Subject: 2 inch gate valve for our stock range

Dear design office,

We supply heating and process contractors, who need a hand-worked 2 inch gate valve to isolate water, oil and low-pressure steam lines in damp plant rooms. We expect to sell 20,000 a year and want each to cost no more than 45 dollars to make.

It screws between two pipes with taper threads, so both ends must be female Rc 2 to ISO 7-1. A tightened pipe enters up to 23 mm. Fitters hold the valve with spanners that open to 80 mm. Flow may come from either side.

The rating is 20 bar up to 100 °C, and 9 bar steam at 180 °C. Every valve gets a 30 bar shell test and a 22 bar seat test. Open, it must leave a clear way of at least 45 mm.

Valves stand close together under low pipework: at most 100 mm long, 120 mm wide, and 200 mm high above the pipe's centre line. We pack ten to a carton that one person lifts, so please keep to 2.4 kg each.

Clockwise must shut it, and it must stay where it is left. Moving it against 20 bar should take no more than 200 N at the grip, and no more than 20 turns from shut to open. People will lean on it, so it must survive 250 N. Expect one operation a week for ten years. If the stem weeps, a fitter must be able to cure it with a spanner while the line stays full.

The maker is a copper-alloy foundry with its own machine shop. Assembly and testing are done by hand, by two people on one shift.

Regards,
Purchasing, pipeline products

**Design reasoning**

**What pressure and hands do to it**

1. *Work from four loads.*
   - Across the shut gate, 20 bar on a 54 mm sealing circle gives 2,290 mm² × 2 MPa = 4.6 kN.
   - With friction of 0.3 on the seat, moving the gate takes 1.4 kN of stem thrust.
   - Under the cover, the 30 bar test on a 76 mm seal gives 4,536 mm² × 3 MPa = 13.6 kN.
   - A 250 N pull at the wheel's lug tips, taken as 50 mm radius, gives 12.5 N m.

**Staying under 200 mm**

2. *The stem turns but does not rise.* The wheel's top is 172 mm above the pipe axis. A rising stem would carry the wheel up by the 53 mm stroke, to 225 mm. The price is that the wheel's height doesn't show whether the valve is open.

3. *The gate climbs the stem.* The stem's lower end stays 25 mm above the axis, level with the top of the 50 mm waterway. The gate has a 15 mm cavity that swallows the 14 mm thread as it rises. Raised 53 mm, its foot is also level with the top of the waterway.

**Two ports and a gate in 100 mm**

4. *The body is 90 mm long.* Each port is 26 mm deep, so a fully entered pipe stops 3 mm short of the floor. That leaves 38 mm for seats and gate.

5. *The seats are cut in the body metal.* Screwed-in rings could be replaced when worn, but mean 40,000 more pieces a year and two more threads in every body. The cost aim speaks against them.

6. *The ends are octagons, 70 mm across the side flats.* They fit the 80 mm spanner and leave 4 mm of metal beside the port's 62 mm mouth. A hexagon over the same circle would be 81 mm across its sharp corners, against 76 mm, and heavier.

**Shutting tight from either side**

7. *The gate is a solid wedge, each face leaning 4°.* Two parallel discs with a spring need more pieces and rely on line pressure to seal. With seat friction as low as 0.15, the wedge presses each seat with 1 / (2 × (sin 4° + 0.15 cos 4°)) = 2.3 times the stem's thrust. At 0.3 it is still 1.4 times.

8. *The wedge has wear built in.* Its faces lap the waterway by about 2.5 mm at sides and foot. The disc is 3 mm taller above the axis, so it can sink 3 mm and still lap at the top. That takes up 3 × tan 4° = 0.2 mm of wear on each side.

9. *Ribs in the body carry the flow's push.* If the stem alone held 4.6 kN about 90 mm below its 10.3 mm neck, the bending stress would be 414 N m / 107 mm³, over 3,800 MPa. Two 6 mm ribs therefore run in 6.5 mm ways in the wedge. The play of 0.25 mm each way is less than the wedge's float on thread and stem together. The ribs also stop the wedge from turning.

**Turning it, and having it stay**

10. *The thread is Tr14x3, left hand.* Left hand makes clockwise shut. The stroke takes 53 / 3 = 17.7 turns. The lead angle is 4.4°, against a friction angle of 8.8° at 0.15, or 5.9° at 0.1 when freshly greased, so the wedge cannot drive the stem round.

11. *A 19 mm collar holds the stem's height.* It turns between a shoulder in the bonnet and a retaining nut, with 0.2 mm of end play. The wedge's boss meets that nut at full lift, which makes the open stop.

12. *The handwheel reaches 49.5 mm radius over five lugs.* It sweeps 99 mm, inside the 100 mm allowed along the pipe; lugs of 52 mm radius would miss that by 4 mm. Thread and collar need about 4 N m at 20 bar, or 81 N at the lugs' tips, before the packing's drag.

**Keeping the line inside**

13. *The bonnet screws into the body by M72 x 1.5.* A bolted one would need a flange of about 105 mm instead of the 80 mm collar, and 80,000 bolts a year at four each. Two people have about 10 minutes a valve (2 × 1,700 h / 20,000), so one thread wins.

14. *An O-ring seals that joint.* It is 73 x 1.5 and lies in a step 1.15 mm deep, so the bonnet's rim squeezes it by 23%. The 72 mm spigot passes through with 0.5 mm to spare each side.

15. *The stem has a packing that can be tightened.* A PTFE ring lies under a gland and a gland nut. The gland's flange starts 2.5 mm above the neck, which is the travel left for curing a weep. Between nut and wheel hub 16 mm is clear, so the wheel stays on.

**How each piece is made**

- **Body:** gunmetal CC492K, which the foundry can pour and which stands up to water and steam. It is sand cast on its side round a two-piece core. Collar and ports are turned, and both seats are faced in one clamping so that their angles match. The chamber is blind, so the ribs are broached in steps.
- **Wedge:** the same gunmetal, sand cast flat, then drilled and tapped in one chucking. The ways are milled, and both faces are ground in one holding.
- **Bonnet:** brass CW617N, hot forged and then turned from both ends. The volume carries the dies, and the forging's hollow saves metal and cutting. It asks for 3° of draft and a parting at the rim.
- **Stem and retaining nut:** brass CW602N, which resists dezincification, turned from bar. The square and the slot are milled.
- **Gland and gland nut:** free-cutting brass C360, from round and hexagon bar.
- **Packing:** turned from PTFE rod, 8 mm high, squeezed to 7.
- **Handwheel:** aluminium A380, die cast with its square socket to size, then powder coated against the damp.
- **Rating disc:** aluminium 1050-H14, pierced, blanked and painted.
- **Bought:** the O-ring in peroxide-cured FKM, for steam, and a thin brass M6 nut to ISO 4035. Bonnet forgings, handwheels and rating discs must also come from outside shops, since they aren't work for a copper-alloy foundry.

**Order of assembly**

1. Pass the greased stem up through the bonnet. Screw in the retaining nut with locking compound.
2. Fit packing, gland and gland nut, the nut left loose.
3. Run the wedge half way up the stem.
4. Lay the O-ring in the body, enter the wedge on its ribs, and screw the bonnet home.
5. Fit handwheel, rating disc and wheel nut, with locking compound. Tighten the gland nut.
6. Run a full stroke, then test shell and seats.

**Check against the brief**

- Rc 2 ends, 23 mm pipe entry, flow from either side: met, with ports 26 mm deep and the same seat on both sides.
- Spanner of 80 mm: met, 70 mm on the side flats and 71 mm top to bottom.
- Length 100 mm: met, 99 mm. The body is 90 mm over the end faces, and the wheel sweeps 4.5 mm past each.
- Width 120, height 200 mm: met, with 99 mm and 172 mm.
- Clear way of 45 mm: met, 50 mm.
- Twenty turns, clockwise to shut, stays put: met, 17.7 turns.
- 200 N at the grip: to be tested. I expect about 120 N with packing drag.
- 250 N survived: to be tested. The stem's 9.9 mm square sees about 62 MPa (12.5 N m / 0.208a³).
- 20 bar, 30 bar shell test: to be tested. I estimate 95 MPa in the body's webs, against a proof stress of 130.
- 22 bar seat test: to be tested on every valve. The downstream seat is pressed least at its top, so the wedge's angle must match the seat gauge.
- Steam at 180 °C, and 520 operations: to be tested on O-ring, packing and seats.
- Oil lines: met for mineral oil, which FKM, PTFE and the copper alloys all withstand.
- Weep cured with the line full: met, 2.5 mm of travel.
- Mass of 2.4 kg: **missed**, about 2.5 kg. The solid webs and thick seat walls cost the difference. Ten valves are 25 kg before the carton. Before release the bonnet and the body outside its webs must together lose 0.15 kg, enough even if the true mass is 2.55 kg, with the webs' 95 MPa worked out afresh because it may rise, or you must agree to nine to a carton. The model doesn't have this change yet.
- 45 dollars: not costed. Metal, outside work and machining time must be priced before release. Seats in the body, the screwed bonnet and the unmachined wheel serve it.
- 20,000 a year with two people: to be tested by timing the first batch.

The weak spots that stay open:

- The webs are heavy where they meet the ends. The core carries iron chills there, and the first castings must be cut open to look for shrinkage.
- The bonnet's neck is 1.9 mm thick under its thread roots, though 30 bar puts only 3 × 8.5 / 1.9, about 13 MPa, in it. The squeezed packing adds to that, and its push on the wall with the gland nut fully tightened has to be worked out before release.
- The bonnet is plain brass, so the valve can't be sold as dezincification-resistant. Please tell us whether your contractors' water calls for that; if it does, the bonnet must change to CW602N.

design.py (build123d, millimetres) builds the pieces and their assembly, and ends with product, the parts list, where each made piece names the folder of its shop programs. Its other words: bodies: what moves as one, the first standing still; joins: how the copies of a body hold; joints: a tree, each at 0 in the pose drawn; holds_by: the pair that keeps a setting, or hand, or load; stops: copies that meet at the end of a range; couples: gears, screws, belts and cables; order: each copy with the way it comes from, and how far; show: about six seconds of the product at work; stands: false if it is held, hung or bolted down; mounted: what a wall, door or bench holds; set: formed after fitting; comes_out: pulls right out; yearly: how many are made in a year; spec: the ratings, loads, sizes and flows of such a product; lead: screwed in along its way.

FILE: design.py
"""Bronze gate valve, 2 inch, PN20: screwed-in bonnet, non-rising stem, solid wedge. It stands shut."""
from math import atan, ceil, degrees, radians, sqrt, tan

from build123d import *


GUNMETAL, DZR_BRASS = "gunmetal CC492K", "brass CW602N"

# Threads, as (major diameter, pitch). Those in the ports are modelled
PORT_THREAD, PORT_TAPER, PORT_FLANK = (59.614, 2.309), 1 / 16, 27.5  # Rc 2 to ISO 7-1, gauge plane at the end face
PORT_HEIGHT, PORT_TIP = 0.64 * PORT_THREAD[1], PORT_THREAD[1] / 6
BONNET_THREAD = (72, 1.5)
RETAINER_THREAD = (24, 1)
NECK_THREAD = (22, 1)
TIP_THREAD = (6, 1)
SCREW_D, LEAD, FLANK, STROKE = 14, 3, 15, 53  # Tr14x3 left hand to ISO 2904
SCREW_ROOT, SCREW_FLOAT = 10.5, 0.25  # its root on the stem, and its radial clearance in the wedge
PLAY, END_PLAY, EDGE, LEAD_IN = 0.1, 0.2, 0.5, 0.8
SAND_DRAFT, FORGE_DRAFT, DIE_DRAFT = 2, 3, 4

# Body: origin where the pipe and stem axes cross
LENGTH, END_FLATS, END_CORNER, END_FACE_R, END_CHAMFER = 90, 70, 3, 36, 30
END_L, END_RAMP, WAIST_R = 15.5, 6, 33
PORT_MOUTH, PORT_FULL = 62, 20.5
PORT_L, PORT_DEPTH, PORT_RECESS, RECESS_R, BORE = 22, 26, 58.5, 2, 50  # round-cornered recess behind the thread, and waterway
BARREL_R, BARREL_BOW = 37, 130
CHAMBER_X, CHAMBER_BOW, CHAMBER_CORNER, BLEND = 23.5, 170, 8, 3
WEB_X, WEB_W, WEB_CORNER, WEB_BLEND = 34, 22, 9, 2
COLLAR_D, COLLAR_UNDER, COLLAR_TOP = 80, 50.5, 65.5
COLLAR_SLOPE, COLLAR_DEPTH, COLLAR_L = 12, 12.5, 10.2
ORING_D, ORING_CORD = 73, 1.5  # face seal
SEAL_D, SEAL_DEPTH = ORING_D + 2 * ORING_CORD, 1.15  # its step in the collar's face: the spigot passes clear through it, and the rim squeezes it 23%
ROOM_X, ROOM_R, ROOM_CORNER = 18, 33, 8  # wedge chamber
SEAT_X, SEAT_ANGLE, SEAT_D, SEAT_H = 12, 4, 60, 1.5  # half the gap on the pipe axis, and the lean of each seat
GUIDE_W, GUIDE_TIP, GUIDE_ROOT, GUIDE_FOOT = 6, 25, 31, -7  # a rib on each side wall, broached from tip to root
GUIDE_STOCK, GUIDE_BLEND, BROACH_W, BROACH_END = 1.5, 1.5, 13, -8

# Bonnet: origin on its joint face
SPIGOT_L, SPIGOT_BORE, RELIEF_W = 10, 64.5, 2
SPIGOT_NECK = SEAL_DEPTH + RELIEF_W  # the O-ring's inner wall and the thread's relief
RIM_H, DOME_R, DOME_TOP, DOME_BOW = 3, 17, 26, 150
HEX_FLATS, HEX_TOP, HEX_CORNER, HEX_SLOPE = 37.5, 36, 1.5, 12
BOSS_D, BOSS_TOP, BOSS_BLEND, NECK_FOOT = 29, 39.5, 2.5, 42.5
NECK_TOP = 57.5
HOLLOW_KNEE, HOLLOW_R, CEILING = 5, 14.5, 28
RETAINER_RECESS, RECESS_W = 24.4, 2  # where the retaining nut's thread ends
THRUST_BORE, STEM_BORE, BOX_D, BOX_FLOOR = 19.5, 13, 17, 45.5  # room for the stem's collar, its bearing, and stuffing box

# Retaining nut, packing and gland: origins on their lower faces
RETAINER_H, RETAINER_BORE, SLOT_W, SLOT_DEPTH = 8, 14.5, 3, 2
PACKING_FREE, PACKING_H, PACKING_GRIP = 8, 7, 0.04  # high as turned, and as the gland squeezes it
GLAND_H, FLANGE_D, FLANGE_H = 9.5, 20, 2

# Gland nut: origin on its lower face
CAP_FLATS, CAP_HEX_H, CAP_H, CAP_HOLE = 27, 9, 17, 13.5
CAP_CORNERS, CAP_BEVEL, CROWN_FALL = 32, 1.7, 1.2
CAP_DEPTH, CAP_L = 13.5, 11.5

# Wedge: origin on the pipe axis
WEDGE_D, RECESS_D, WEDGE_WEB = 56, 44, 5
WEAR = 3  # the disc is so much taller above the axis, and may sink as far
TUBE_D, CAVITY_D, NUT_L = 21, 15, 16
WEDGE_TOP = COLLAR_TOP + CEILING - STROKE  # open, the boss meets the retaining nut
EAR_W, EAR_Y, EAR_H = 16, 29.5, 22
WAY_W, WAY_FLOOR = GUIDE_W + 2 * SCREW_FLOAT, GUIDE_TIP - 1  # milled through each ear: the ribs take the flow's load before the stem can

# Stem: origin under its thrust collar
STEM_D, STEM_TOP = STEM_BORE - PLAY, 62.5
THRUST_D, THRUST_H = 19, 3.5
SCREW_L, JOURNAL_L, RUNOUT_END, CENTRE_HOLE = 76.5, 1.5, 7.5, 2
SQUARE, SQUARE_FOOT, SQUARE_TOP = 10, 45.5, 54

# Handwheel: origin under its hub; a lug's heights are (bottom, top)
ARMS = 5
WHEEL_R, RIM_IN, RIM_FOOT, RIM_TOP, PARTING = 40, 34.5, 9.5, 25, 15.5
LUG_R, LUG_W, LUG_FLARE, LUG_CORNER, LUG_DRAFT = 49.5, 9, 8.5, 2, 2
LUG_ROOT, LUG_TIP = (9.7, 24.5), (14, 19)
HUB_R, HUB_H, DISH_R, DISH_DEPTH = 16.5, 11.5, 14, 0.7
SPOKE_W, SPOKE_H, SPOKE_BLEND, SHELF_R, SHELF_T, ROUND = 6.5, 7.5, 2, 27.5, 2.5, 1.2
HUB_BOSS_R, WHEEL_WALL, POCKET_R, POCKET_L, POCKET_W = 9.5, 3, 41.5, 6, 4.5
SOCKET_DRAFT, SOCKET_CORNER, ROOF_T, TIP_HOLE = 0.5, 0.8, 2, 6.6  # square cast to size, and the roof over it on which the nut clamps
DISC_D, DISC_HOLE, DISC_T = 21, 6.4, 0.5
NUT_FLATS, NUT_H = 10, 3  # ISO 4035 M6: a thin nut, which only keeps the wheel on

# Heights above the floor, and how far the screwed pieces stand turned
AXIS_Z = BARREL_R
BONNET_Z = AXIS_Z + COLLAR_TOP
STEM_Z = BONNET_Z + CEILING + RETAINER_H
GLAND_Z = BONNET_Z + BOX_FLOOR + PACKING_H
CAP_Z = GLAND_Z + GLAND_H - CAP_DEPTH
WHEEL_Z = STEM_Z + SQUARE_FOOT
DISC_Z = WHEEL_Z + HUB_H - DISH_DEPTH
BONNET_TURN, CAP_TURN, WHEEL_TURN, NUT_TURN = 20, 22, 50, 32

UP = (Align.CENTER, Align.CENTER, Align.MIN)


def slope(angle):
    return tan(radians(angle))


def minor(thread):
    """Bore under a metric inside thread."""
    return thread[0] - thread[1]


def relief(thread):
    """Diameter and width of the groove in which an outside thread ends."""
    return thread[0] - 1.4 * thread[1], 2 * thread[1]


def lathed(*points, axis=Axis.Z):
    """A straight-sided half section in the XZ plane, revolved."""
    with BuildPart() as ring:
        with BuildSketch(Plane.XZ):
            Polygon(*points, align=None)
        revolve(axis=axis)
    return ring.part


def both_ends(shape):
    return [shape, shape.rotate(Axis.Z, 180, transform=True)]


def seat_plane(stock=0):
    """The seat on the +X side; its normal points away from the wedge."""
    return Plane((SEAT_X + stock, 0, 0), x_dir=(0, 1, 0), z_dir=(1, 0, -slope(SEAT_ANGLE)))


def groove(floor, mouth, tip, flank, lead, taper):
    """One turn of a thread's groove, from z = 0 on the +X side; floor and mouth are radii."""
    wide = tip / 2 + abs(mouth - floor) * slope(flank)
    with BuildPart() as turn:
        with BuildLine():
            Helix(lead, lead, floor, cone_angle=degrees(atan(taper / 2)))
        for k in 0, 1:
            with BuildSketch(Plane.XZ), Locations((k * lead * taper / 2, k * lead)):
                Polygon((floor, -tip / 2), (mouth, -wide), (mouth, wide), (floor, tip / 2), align=None)
        sweep(multisection=True, is_frenet=True)
    return turn.part


def body_outside(stock=0):
    """The skin of the body casting, with stock on its three faces."""
    face, flat = LENGTH / 2, END_FLATS / 2
    side, root, chamfer = flat * slope(22.5), face - END_L, slope(END_CHAMFER)
    with BuildPart() as ends:
        with BuildSketch(Plane.YZ) as octagon:
            half = [(flat, side), (side, flat), (0, flat + side * slope(SAND_DRAFT)), (-side, flat), (-flat, side)]
            Polygon(*half, *[(-y, -z) for y, z in half], align=None)
            fillet([v for v in octagon.vertices() if abs(v.X) > 1], END_CORNER)
        extrude(amount=LENGTH, both=True)
        rim = WAIST_R + END_RAMP
        blank = lathed((root, 0), (root, WAIST_R), (root + END_RAMP, rim), (face - (rim - END_FACE_R) * chamfer, rim),
                       (face + stock, END_FACE_R - stock / chamfer), (face + stock, 0), axis=Axis.X)
        add(Compound(both_ends(blank.rotate(Axis.X, 90))), mode=Mode.INTERSECT)
    with BuildPart() as body:
        # Wedge chamber, blended into the barrel
        with BuildSketch() as plan:
            Rectangle(LENGTH, LENGTH)
            for s in 1, -1:
                with Locations((0, s * (BARREL_BOW - BARREL_R))):
                    Circle(BARREL_BOW, mode=Mode.INTERSECT)
                with Locations((s * (CHAMBER_BOW - CHAMBER_X), 0)):
                    Circle(CHAMBER_BOW, mode=Mode.INTERSECT)
            fillet([v for v in plan.vertices() if abs(v.X * v.Y) > 1], CHAMBER_CORNER)
        extrude(amount=COLLAR_UNDER + BLEND)
        revolve(plan.sketch.split(Plane.XZ), Axis.X, 180)
        with BuildSketch(Plane.XZ):
            with Locations((0, BARREL_R - PLAY - BARREL_BOW)):
                Circle(BARREL_BOW)
            Rectangle(LENGTH - END_L, END_FLATS, align=(Align.CENTER, Align.MIN), mode=Mode.INTERSECT)
        revolve(axis=Axis.X)
        fillet(body.edges(Select.NEW), BLEND)
        add(ends.part)
        fillet(body.edges(Select.NEW), BLEND)
        # Solid webs that tie the collar to the ends
        with BuildSketch(Plane.XY.offset(BORE / 2)):
            RectangleRounded(2 * WEB_X, WEB_W, WEB_CORNER)
        extrude(amount=COLLAR_UNDER + BLEND - BORE / 2)
        fillet([e for e in body.edges(Select.NEW) if e.center().Z < COLLAR_UNDER], WEB_BLEND)
        # Collar
        r = COLLAR_D / 2
        with BuildSketch(Plane.XZ) as collar:
            Polygon((0, COLLAR_UNDER - r * slope(COLLAR_SLOPE)), (r, COLLAR_UNDER), (r, COLLAR_TOP + stock), (0, COLLAR_TOP + stock), align=None)
            fillet(collar.vertices().sort_by(Axis.Y)[1], 1)
        revolve(axis=Axis.Z)
        fillet(body.edges(Select.NEW), WEB_BLEND)
    return body.part


def body_room(stock=0):
    """The cored wedge chamber, with its seat rings, and its guide ribs as cast."""
    top = COLLAR_TOP - COLLAR_DEPTH
    with BuildPart() as room:
        with BuildSketch() as plan:
            RectangleRounded(2 * ROOM_X, 2 * ROOM_R, ROOM_CORNER)
        extrude(amount=top)
        revolve(plan.sketch.split(Plane.XZ), Axis.X, 180)
        with BuildSketch(Plane.XZ.offset(GUIDE_TIP - GUIDE_STOCK), mode=Mode.PRIVATE) as rib, Locations((0, top)):
            SlotOverall(2 * (top - GUIDE_FOOT), GUIDE_W + 2 * GUIDE_STOCK, rotation=90)
        add(both_ends(extrude(rib.sketch, ROOM_R, mode=Mode.PRIVATE)), mode=Mode.SUBTRACT)
        fillet([e for e in room.edges(Select.NEW) if e.center().Z < top - 1], GUIDE_BLEND)
        with BuildPart(mode=Mode.PRIVATE) as ring:
            with BuildSketch(Plane.XZ) as section:
                Polygon((0, -stock), ((SEAT_D - stock) / 2, -stock), ((SEAT_D + SEAT_H) / 2, SEAT_H), (ROOM_R + 1, SEAT_H),
                        (ROOM_R + SEAT_X, SEAT_X), (0, SEAT_X), align=None)
                fillet(section.vertices().group_by(Axis.Y)[1].sort_by(Axis.X)[0], BLEND / 2)
            revolve(axis=Axis.Z)
        add(both_ends(seat_plane() * ring.part), mode=Mode.SUBTRACT)
    return room.part


def guide_broach(stock=0):
    """Outline of the one-edged punch that shaves both ribs, and leaves stock on their flanks and tips."""
    half = [(BROACH_W / 2, GUIDE_ROOT), (GUIDE_W / 2 + stock, GUIDE_ROOT), (GUIDE_W / 2 + stock, GUIDE_TIP - stock)]
    half += [(-x, y) for x, y in reversed(half)]
    return half + [(-x, -y) for x, y in half]


def port_radius(depth, crest=False):
    """Radius of the port thread's root, or of its crest, so far in from the end face."""
    return (PORT_THREAD[0] - depth * PORT_TAPER) / 2 - crest * PORT_HEIGHT


def port_room():
    """Mouth, coarse taper thread, recess and waterway along Z, with the end face at z = 0."""
    pitch, lead_in = PORT_THREAD[1], PORT_MOUTH / 2 - port_radius(2, crest=True)
    past = LENGTH / 2 - SEAT_X + 5
    with BuildPart() as port:
        with BuildSketch(Plane.XZ) as section:
            Polygon((0, 0), (PORT_MOUTH / 2, 0), (port_radius(lead_in, crest=True), -lead_in), (port_radius(PORT_FULL, crest=True), -PORT_FULL),
                    (PORT_RECESS / 2, -PORT_L), (PORT_RECESS / 2, -PORT_DEPTH), (BORE / 2, -PORT_DEPTH), (BORE / 2, -past), (0, -past), align=None)
            fillet(section.vertices().group_by(Axis.Y)[1].sort_by(Axis.X)[-1], RECESS_R)
        revolve(axis=Axis.Z)
        for depth in [k * pitch for k in range(1, ceil(PORT_L / pitch) + 1)]:
            root = port_radius(depth)
            with Locations((0, 0, -depth)):
                add(groove(root, root - PORT_HEIGHT - 0.2, PORT_TIP, PORT_FLANK, pitch, PORT_TAPER))
    return port.part


def make_body():
    port = Plane.YZ.offset(LENGTH / 2) * port_room()
    with BuildPart() as body:
        add(body_outside())
        add(body_room(), mode=Mode.SUBTRACT)
        add(both_ends(port), mode=Mode.SUBTRACT)
        with Locations((0, 0, COLLAR_TOP)):
            CounterBoreHole(minor(BONNET_THREAD) / 2, BONNET_THREAD[0] / 2, COLLAR_L, COLLAR_DEPTH)
            Hole(SEAL_D / 2, SEAL_DEPTH)
        with BuildSketch(Plane.XY.offset(BROACH_END)):
            Polygon(*guide_broach(), align=None)
        extrude(amount=COLLAR_TOP, mode=Mode.SUBTRACT)
    return body.part


def bonnet_outside():
    """Rim, dome, hexagon and boss."""
    r, boss = COLLAR_D / 2, BOSS_D / 2
    with BuildPart() as bonnet:
        with BuildSketch(Plane.XY.offset(HEX_TOP)) as hexagon:
            RegularPolygon(HEX_FLATS / 2, 6, major_radius=False)
            fillet(hexagon.vertices(), HEX_CORNER)
        extrude(amount=-HEX_TOP / 2)
        draft(bonnet.faces().sort_by(Axis.Z)[1:-1], Plane.XY.offset(HEX_TOP), FORGE_DRAFT)
        add(lathed((0, 0), (r, 0), (r, HEX_TOP - (r - boss) * slope(HEX_SLOPE)), (boss, HEX_TOP), (0, HEX_TOP)), mode=Mode.INTERSECT)
        fillet(bonnet.edges(Select.NEW), 0.8)
        with BuildSketch(Plane.XZ):
            with BuildLine():
                RadiusArc((DOME_R, DOME_TOP), (r, RIM_H), DOME_BOW)
                Polyline((r, RIM_H), (r, 0), (0, 0), (0, DOME_TOP), (DOME_R, DOME_TOP))
            make_face()
        revolve(axis=Axis.Z)
        fillet(bonnet.edges(Select.NEW), 1)
        with Locations((0, 0, DOME_TOP)):
            Cone(boss + (BOSS_TOP - DOME_TOP) * slope(FORGE_DRAFT), boss, BOSS_TOP - DOME_TOP, align=UP)
        fillet(bonnet.edges(Select.NEW), BOSS_BLEND)
    return bonnet.part


def bonnet_hollow(stock=0):
    """The room for the raised wedge; as forged, its wall has stock and draft."""
    mouth, knee = SPIGOT_BORE / 2, HOLLOW_KNEE + 2 * stock
    with BuildPart() as hollow:
        with BuildSketch(Plane.XZ) as section:
            Polygon((0, -SPIGOT_L - stock), (mouth - 0.7 * stock, -SPIGOT_L - stock), (mouth - 2 * stock, knee),
                    (HOLLOW_R, HOLLOW_KNEE + mouth - HOLLOW_R), (HOLLOW_R - EDGE, CEILING), (0, CEILING), align=None)
            fillet([v for v in section.vertices() if v.X > 0 and v.Y > knee], 1.5)
        revolve(axis=Axis.Z)
    return hollow.part


def make_bonnet():
    with BuildPart() as bonnet:
        add(bonnet_outside())
        # Spigot and neck
        r, d = BONNET_THREAD[0] / 2, relief(BONNET_THREAD)[0]
        add(lathed((0, 0), (r, 0), (r, -SEAL_DEPTH), (d / 2, -SEAL_DEPTH), (d / 2, -SPIGOT_NECK), (r, -SPIGOT_NECK),
                   (r, LEAD_IN - SPIGOT_L), (r - LEAD_IN, -SPIGOT_L), (0, -SPIGOT_L)))
        r = NECK_THREAD[0] / 2
        add(lathed((0, BOSS_TOP), (BOSS_D / 2, BOSS_TOP), (r, NECK_FOOT), (r, NECK_TOP - LEAD_IN), (r - LEAD_IN, NECK_TOP), (0, NECK_TOP)))
        add(bonnet_hollow(), mode=Mode.SUBTRACT)
        # Retaining nut's thread, room for the collar, stem bore and stuffing box
        with Locations((0, 0, CEILING)):
            Cylinder(RETAINER_THREAD[0] / 2, RETAINER_H, align=UP, mode=Mode.SUBTRACT)
            Cylinder(THRUST_BORE / 2, RETAINER_H + THRUST_H + END_PLAY, align=UP, mode=Mode.SUBTRACT)
        with Locations((0, 0, CEILING + RETAINER_H - RECESS_W)):
            Cylinder(RETAINER_RECESS / 2, RECESS_W, align=UP, mode=Mode.SUBTRACT)
        with Locations((0, 0, NECK_TOP)):
            CounterBoreHole(STEM_BORE / 2, BOX_D / 2, NECK_TOP - BOX_FLOOR)
    return bonnet.part


def make_o_ring():
    with BuildPart() as ring:
        Torus((ORING_D + ORING_CORD) / 2, ORING_CORD / 2)
    return ring.part


def wedge_blank(stock=0):
    """The wedge casting, with stock on its ring faces and on top of its boss."""
    half = SEAT_X + 4
    with BuildPart() as wedge:
        # Dished disc
        with BuildSketch(Plane.YZ), Locations((0, WEAR / 2)):
            SlotCenterToCenter(WEAR, WEDGE_D, rotation=90)
        extrude(amount=half, both=True, taper=SAND_DRAFT)
        with BuildSketch(Plane.XZ) as dish:
            Polygon((WEDGE_WEB / 2, 0), (half, 0), (half, RECESS_D / 2), (WEDGE_WEB / 2, RECESS_D / 2 - 2), align=None)
            fillet(dish.vertices().group_by(Axis.X)[0].sort_by(Axis.Y)[-1], BLEND)
            mirror(about=Plane.YZ)
        revolve(axis=Axis.X, mode=Mode.SUBTRACT)
        # Tube round the stem
        foot = -RECESS_D / 2 - 1
        add(lathed((0, foot), (TUBE_D / 2, foot), (TUBE_D / 2, WEDGE_TOP + stock), (0, WEDGE_TOP + 1.5 * stock)))
        fillet(wedge.edges(Select.NEW), WEB_BLEND)
        # Ears
        with BuildSketch(Plane.YZ):
            with Locations((RECESS_D / 2, WEAR / 2)):
                RectangleRounded(EAR_Y - RECESS_D / 2, EAR_H, BLEND, align=(Align.MIN, Align.CENTER))
            mirror(about=Plane.YZ)
        extrude(amount=EAR_W / 2, both=True, taper=SAND_DRAFT)
        fillet(wedge.edges(Select.NEW), 1)
        # Tapered faces
        add(both_ends(seat_plane(stock) * Solid.make_cylinder(WEDGE_D, WEDGE_D)), mode=Mode.SUBTRACT)
    return wedge.part


def make_wedge():
    nut_foot, point = WEDGE_TOP - NUT_L, (CAVITY_D - SCREW_D) / 2 * slope(20)
    with BuildPart() as wedge:
        add(wedge_blank())
        # Cavity for the stem, tapped boss and guide ways
        add(lathed((0, -WEDGE_D), (CAVITY_D / 2, -WEDGE_D), (CAVITY_D / 2, nut_foot - point), (SCREW_D / 2, nut_foot),
                   (SCREW_D / 2, WEDGE_TOP), (0, WEDGE_TOP)), mode=Mode.SUBTRACT)
        with GridLocations(0, 2 * EAR_Y, 1, 2):
            Box(WAY_W, 2 * (EAR_Y - WAY_FLOOR), WEDGE_D, mode=Mode.SUBTRACT)
    return wedge.part


def make_stem():
    screw, root, r, tip = SCREW_D / 2, SCREW_ROOT / 2 - PLAY, STEM_D / 2, TIP_THREAD[0] / 2
    neck, neck_l = relief(TIP_THREAD)
    with BuildPart() as stem:
        add(lathed((0, CENTRE_HOLE - SCREW_L), (CENTRE_HOLE, -SCREW_L), (root, -SCREW_L), (screw, screw - root - SCREW_L), (screw, -RUNOUT_END), (root, -RUNOUT_END),
                   (root, -JOURNAL_L), (screw, -JOURNAL_L), (screw, 0), (0, 0)))
        add(lathed((0, 0), (THRUST_D / 2, 0), (THRUST_D / 2, THRUST_H), (r, THRUST_H), (r, SQUARE_TOP - LEAD_IN), (r - LEAD_IN, SQUARE_TOP),
                   (neck / 2, SQUARE_TOP), (neck / 2, SQUARE_TOP + neck_l), (tip, SQUARE_TOP + neck_l), (tip, STEM_TOP - LEAD_IN), (tip - LEAD_IN, STEM_TOP), (0, STEM_TOP)))
        with BuildSketch(Plane.XY.offset(SQUARE_FOOT)):
            Circle(STEM_D)
            Rectangle(SQUARE - PLAY, SQUARE - PLAY, mode=Mode.SUBTRACT)
        extrude(amount=SQUARE_TOP - SQUARE_FOOT, mode=Mode.SUBTRACT)
    return stem.part


def make_retaining_nut():
    with BuildPart() as nut:
        Cylinder(RETAINER_THREAD[0] / 2, RETAINER_H, align=UP)
        chamfer(nut.edges().filter_by(GeomType.CIRCLE), LEAD_IN)
        Hole(RETAINER_BORE / 2)
        Box(2 * RETAINER_THREAD[0], SLOT_W, SLOT_DEPTH, align=UP, mode=Mode.SUBTRACT)
    return nut.part


def make_packing():
    """Drawn as the gland has squeezed it, tight on stem and box."""
    with BuildPart() as packing:
        Cylinder((BOX_D + PACKING_GRIP) / 2, PACKING_H, align=UP)
        Hole((STEM_D - PACKING_GRIP) / 2)
    return packing.part


def make_gland():
    with BuildPart() as gland:
        Cylinder((BOX_D - PLAY) / 2, GLAND_H, align=UP)
        with Locations((0, 0, GLAND_H - FLANGE_H)):
            Cylinder(FLANGE_D / 2, FLANGE_H, align=UP)
        chamfer(gland.edges().sort_by(Axis.Z)[0], EDGE / 2)
        Hole(STEM_BORE / 2)
    return gland.part

def make_gland_nut():
    r, corner = CAP_FLATS / 2 - PLAY, CAP_CORNERS / 2
    with BuildPart() as nut:
        with BuildSketch():
            RegularPolygon(CAP_FLATS / 2, 6, major_radius=False)
        extrude(amount=CAP_H)
        add(lathed((0, 0), (r, 0), (corner, LEAD_IN), (corner, CAP_HEX_H - CAP_BEVEL), (r, CAP_HEX_H), (r, CAP_H - CROWN_FALL),
                   (CAP_HOLE / 2 + 1, CAP_H), (0, CAP_H)), mode=Mode.INTERSECT)
        with Locations(Plane.XY.rotated((180, 0, 0))):
            CounterBoreHole(minor(NECK_THREAD) / 2, NECK_THREAD[0] / 2, CAP_L, CAP_DEPTH)
        Hole(CAP_HOLE / 2)
    return nut.part


def dish(r):
    """Height of the cone that is the underside of spokes and shelf."""
    return RIM_FOOT * (r - HUB_R) / (RIM_IN - HUB_R)


def wheel_lugs():
    """Five tapering lugs that flare into the rim."""
    base, y = WHEEL_R - EDGE, LUG_W / 2 + LUG_FLARE
    x = sqrt((base + LUG_FLARE) ** 2 - y ** 2)
    with BuildSketch() as lug:
        Polygon((0, 0), (x, -y), (x, y), align=None)
        with Locations((x, y), (x, -y)):
            Circle(LUG_FLARE, mode=Mode.SUBTRACT)
        with Locations((LUG_R / 2, 0)):
            RectangleRounded(LUG_R, LUG_W, LUG_CORNER)
    with BuildPart() as lugs:
        with BuildSketch(Plane.XY.offset(PARTING)):
            Circle(base)
            with PolarLocations(0, ARMS):
                add(lug.sketch)
        extrude(amount=RIM_TOP - PARTING)
        draft(lugs.faces().sort_by(Axis.Z)[1:-1], Plane.XY.offset(PARTING), LUG_DRAFT)
        mirror(about=Plane.XY.offset(PARTING))
        root = RIM_IN + 1
        add(lathed((0, LUG_ROOT[0]), (root, LUG_ROOT[0]), (LUG_R + 1, LUG_TIP[0]), (LUG_R + 1, LUG_TIP[1]), (root, LUG_ROOT[1]), (0, LUG_ROOT[1])), mode=Mode.INTERSECT)
        fillet(lugs.edges(Select.NEW), ROUND)
        Cylinder(RIM_IN + 2.5, RIM_TOP, align=UP, mode=Mode.SUBTRACT)
    return lugs.part


def wheel_casting():
    lean, floor = slope(DIE_DRAFT), HUB_H - DISH_DEPTH
    with BuildPart() as wheel:
        # Rim and hub, drawn long: the underside trims them
        with BuildSketch(Plane.XZ) as rim:
            Polygon((RIM_IN - lean * RIM_FOOT, 0), (WHEEL_R, 0), (WHEEL_R + lean, PARTING - 1),
                    (WHEEL_R - lean * (RIM_TOP - PARTING), RIM_TOP), (RIM_IN + lean * (RIM_TOP - RIM_FOOT), RIM_TOP), align=None)
            fillet(rim.vertices().group_by(Axis.Y)[-1], 1.8)
        revolve(axis=Axis.Z)
        with BuildSketch(Plane.XZ) as hub:
            Polygon((0, -HUB_H), (HUB_R + lean * HUB_H, -HUB_H), (HUB_R - lean * HUB_H, HUB_H), (DISH_R, HUB_H), (DISH_R - EDGE, floor), (0, floor), align=None)
            fillet(hub.vertices().group_by(Axis.Y)[-1].sort_by(Axis.X)[-1], ROUND)
        revolve(axis=Axis.Z)
        # Spokes
        r0, r1 = DISH_R, RIM_IN + 2
        with BuildSketch(Plane.YZ.offset(r0), mode=Mode.PRIVATE) as section:
            with Locations((0, dish(r0) + SPOKE_H)):
                Trapezoid(SPOKE_W + EDGE, SPOKE_H + 5, 90 - DIE_DRAFT / 2, align=(Align.CENTER, Align.MAX))
            fillet(section.vertices(), SPOKE_W / 2 - EDGE)
        with PolarLocations(0, ARMS):
            add(Solid.extrude(section.sketch.face(), (r1 - r0, 0, dish(r1) - dish(r0))))
        fillet(wheel.edges(Select.NEW), SPOKE_BLEND)
        # Shelf for the closing mark
        with BuildSketch(Plane.XZ) as shelf:
            wall = RIM_IN + 0.3
            Polygon((SHELF_R - EDGE, 0), (r1, 0), (r1, PARTING), (wall + 0.3, PARTING), (wall, dish(wall) + SHELF_T), (SHELF_R, dish(SHELF_R) + SHELF_T), align=None)
            fillet(shelf.vertices().group_by(Axis.Y)[1], 1)
            fillet(shelf.vertices().group_by(Axis.Y)[-2], 2)
        revolve(axis=Axis.Z, revolution_arc=360 / ARMS)
        # Underside
        with BuildSketch(Plane.XZ) as under:
            Polygon((0, -HUB_H), (LUG_R, -HUB_H), (LUG_R, PARTING), (WHEEL_R, PARTING), (WHEEL_R - 2 * lean * (PARTING - RIM_FOOT), RIM_FOOT),
                    (RIM_IN, RIM_FOOT), (HUB_R, 0), (0, 0), align=None)
            fillet(under.vertices().group_by(Axis.Y)[-2].sort_by(Axis.X)[-1], 2.5)
        revolve(axis=Axis.Z, mode=Mode.SUBTRACT)
        add(wheel_lugs())
        # Hub and lugs are cored from below
        roof = floor - WHEEL_WALL
        with BuildSketch(Plane.XZ) as groove:
            with Locations(((HUB_BOSS_R + HUB_R - WHEEL_WALL) / 2, 0)):
                Trapezoid(HUB_R - WHEEL_WALL - HUB_BOSS_R, roof, 90 - DIE_DRAFT, align=(Align.CENTER, Align.MIN))
            fillet(groove.vertices().group_by(Axis.Y)[-1], 1)
        revolve(axis=Axis.Z, mode=Mode.SUBTRACT)
        with BuildPart(mode=Mode.SUBTRACT) as pockets:
            with BuildSketch(Plane.XY.offset(RIM_FOOT)):
                with PolarLocations(POCKET_R, ARMS):
                    SlotOverall(POCKET_L, POCKET_W)
            extrude(amount=LUG_TIP[1] - RIM_FOOT, taper=DIE_DRAFT)
            fillet(pockets.edges().group_by(Axis.Z)[-1], 1)
    return wheel.part


def hub_core():
    """The square socket, and the hole for the stem's tip."""
    floor = HUB_H - DISH_DEPTH
    with BuildPart() as core:
        with BuildSketch(Plane.XY.offset(floor - ROOF_T)):
            RectangleRounded(SQUARE, SQUARE, SOCKET_CORNER)
        extrude(amount=ROOF_T - floor, taper=-SOCKET_DRAFT)
        Cylinder(TIP_HOLE / 2, floor, align=UP)
    return core.part


def make_handwheel():
    with BuildPart() as wheel:
        add(wheel_casting())
        add(hub_core(), mode=Mode.SUBTRACT)
    return wheel.part


def make_rating_disc():
    with BuildPart() as disc:
        Cylinder(DISC_D / 2, DISC_T, align=UP)
        Hole(DISC_HOLE / 2)
    return disc.part


def make_wheel_nut():
    r = NUT_FLATS / 2 - PLAY
    with BuildPart() as nut:
        with BuildSketch():
            RegularPolygon(NUT_FLATS / 2, 6, major_radius=False)
        extrude(amount=NUT_H)
        add(lathed((0, 0), (r, 0), (r + 1, EDGE), (r + 1, NUT_H - EDGE), (r, NUT_H), (0, NUT_H)), mode=Mode.INTERSECT)
        Hole(TIP_THREAD[0] / 2)
    return nut.part


if __name__ == "__main__":
    assembly = Compound(children=[
        Location((0, 0, AXIS_Z)) * make_body(),  # Body-1
        Location((0, 0, AXIS_Z)) * make_wedge(),  # Wedge-1
        Location((0, 0, BONNET_Z), BONNET_TURN) * make_bonnet(),  # Bonnet-1
        Location((0, 0, BONNET_Z - SEAL_DEPTH / 2)) * make_o_ring(),  # O-ring-1
        Location((0, 0, STEM_Z), WHEEL_TURN) * make_stem(),  # Stem-1
        Location((0, 0, BONNET_Z + CEILING)) * make_retaining_nut(),  # Retaining nut-1
        Location((0, 0, BONNET_Z + BOX_FLOOR)) * make_packing(),  # Packing-1
        Location((0, 0, GLAND_Z)) * make_gland(),  # Gland-1
        Location((0, 0, CAP_Z), CAP_TURN) * make_gland_nut(),  # Gland nut-1
        Location((0, 0, WHEEL_Z), WHEEL_TURN) * make_handwheel(),  # Handwheel-1
        Location((0, 0, DISC_Z)) * make_rating_disc(),  # Rating disc-1
        Location((0, 0, DISC_Z + DISC_T), NUT_TURN) * make_wheel_nut(),  # Wheel nut-1
    ])


def thread(size, male, z0, z1):
    return {"male": male, "d": size[0], "pitch": size[1], "from": [0, 0, z0], "to": [0, 0, z1]}


def put(copy, way, travel):
    return {"put": [copy], "from": [0, 0, way], "travel": travel}


OPEN, CAP_OFF = STROKE / LEAD * 360, (BONNET_Z + NECK_TOP - CAP_Z) / NECK_THREAD[1] * 360
product = {
    "name": "Bronze gate valve, 2 inch",
    "yearly": 20000,
    "pieces": {
        "Body": {"folder": "body", "material": "phosphor bronze", "grade": GUNMETAL, "finish": "bronze",
                 "threads": [thread(BONNET_THREAD, False, COLLAR_TOP - COLLAR_L, COLLAR_TOP - SEAL_DEPTH)]},
        "Wedge": {"folder": "wedge", "material": "phosphor bronze", "grade": GUNMETAL, "finish": "bronze",
                  "threads": [thread((SCREW_D, LEAD), False, WEDGE_TOP - NUT_L, WEDGE_TOP)]},
        "Bonnet": {"folder": "bonnet", "material": "brass CW617N", "finish": "brass",
                   "threads": [thread(BONNET_THREAD, True, -SPIGOT_L, -SPIGOT_NECK), thread(NECK_THREAD, True, NECK_FOOT, NECK_TOP),
                               thread(RETAINER_THREAD, False, CEILING, CEILING + RETAINER_H - RECESS_W)]},
        "O-ring": {"bought": f"ORING {ORING_D}x{ORING_CORD}", "material": "rubber FKM", "finish": "black rubber"},
        "Stem": {"folder": "stem", "material": "brass CW617N", "grade": DZR_BRASS, "finish": "brass",
                 "threads": [thread(TIP_THREAD, True, SQUARE_TOP + relief(TIP_THREAD)[1], STEM_TOP), thread((SCREW_D, LEAD), True, -SCREW_L, -RUNOUT_END)]},
        "Retaining nut": {"folder": "retaining_nut", "material": "brass CW617N", "grade": DZR_BRASS, "finish": "brass",
                          "threads": [thread(RETAINER_THREAD, True, 0, RETAINER_H)]},
        "Packing": {"folder": "packing", "material": "PTFE", "finish": "white plastic", "set": True},
        "Gland": {"folder": "gland", "material": "brass C360", "finish": "brass"},
        "Gland nut": {"folder": "gland_nut", "material": "brass C360", "finish": "brass", "threads": [thread(NECK_THREAD, False, 0, CAP_L)]},
        "Handwheel": {"folder": "handwheel", "material": "aluminium A380", "finish": "#a8121a paint"},
        "Rating disc": {"folder": "rating_disc", "material": "aluminium 1050-H14", "finish": "#141c38 paint"},
        "Wheel nut": {"bought": "ISO4035 M6", "finish": "brass", "material": "brass"},
    },
    "bodies": {"frame": ["Body-1", "Bonnet-1", "O-ring-1", "Retaining nut-1", "Packing-1", "Gland-1"], "gland nut": ["Gland nut-1"],
               "stem": ["Stem-1", "Handwheel-1", "Rating disc-1", "Wheel nut-1"], "wedge": ["Wedge-1"]},
    "joins": [["Retaining nut-1", "Bonnet-1", "glue"], ["Wheel nut-1", "Stem-1", "glue"]],
    "joints": [{"name": "wheel", "type": "hinge", "on": "frame", "moves": "stem", "at": [0, 0, STEM_Z], "axis": [0, 0, 1], "range": [0, OPEN],
                "holds_by": ["Packing-1", "Stem-1"]},
               {"name": "lift", "type": "slide", "on": "frame", "moves": "wedge", "at": [0, 0, AXIS_Z], "axis": [0, 0, 1], "range": [0, STROKE]},
               # The gland nut also goes 2.5 turns further down as the packing wears
               {"name": "gland", "type": "screw", "on": "frame", "moves": "gland nut", "at": [0, 0, CAP_Z], "axis": [0, 0, 1], "pitch": NECK_THREAD[1],
                "range": [0, CAP_OFF], "comes_out": True, "holds_by": ["Gland nut-1", "Gland-1"]}],
    "couples": [{"follows": "lift", "drive": "wheel", "ratio": LEAD / 360, "left": True, "between": ["Wedge-1", "Stem-1"]}],
    "stops": [{"joint": "lift", "at": 0, "between": ["Wedge-1", "Body-1"]},
              {"joint": "lift", "at": STROKE, "between": ["Wedge-1", "Retaining nut-1"]}],
    # The gland nut is left loose, and squeezes the packing only when the wheel is on
    "order": [{"put": ["Body-1"]}, put("O-ring-1", 1, 20),
              {"group": "headwork", "steps": [{"put": ["Bonnet-1"]}, put("Stem-1", -1, 115), put("Retaining nut-1", -1, 85),
                                              put("Packing-1", 1, 60), put("Gland-1", 1, 55), put("Gland nut-1", 1, 55),
                                              {**put("Wedge-1", -1, 20), "lead": -LEAD, "at": [0, 0, AXIS_Z]}]},
              # The wedge is half raised and slides into its guides, while the bonnet is screwed home above it
              put("@headwork", 1, 100), put("Handwheel-1", 1, 25), put("Rating disc-1", 1, 20), put("Wheel nut-1", 1, 20)],
    "show": [{"move": {"wheel": OPEN}, "seconds": 3.5}, {"move": {"wheel": 0}, "seconds": 3}],
    "stands": False, "mounted": ["Body-1"],
    "spec": {"mates": [["Body-1", "Rc2"]],
             "loads": [{"in": "Body-1", "bar": 20}, {"in": "Bonnet-1", "bar": 20}, {"joint": "wheel", "newton_metres": 12.5}],
             "work": [{"drive": "wheel", "by": "hand", "out": "lift", "travel": STROKE, "newtons": 1400}],
             "flows": [{"of": "water", "bar": 20, "in": [2 - LENGTH / 2, 0, AXIS_Z], "out": [LENGTH / 2 - 2, 0, AXIS_Z],
                        "open": {"wheel": OPEN}, "shut": {"wheel": 0}, "bore": BORE - 1}]},
}
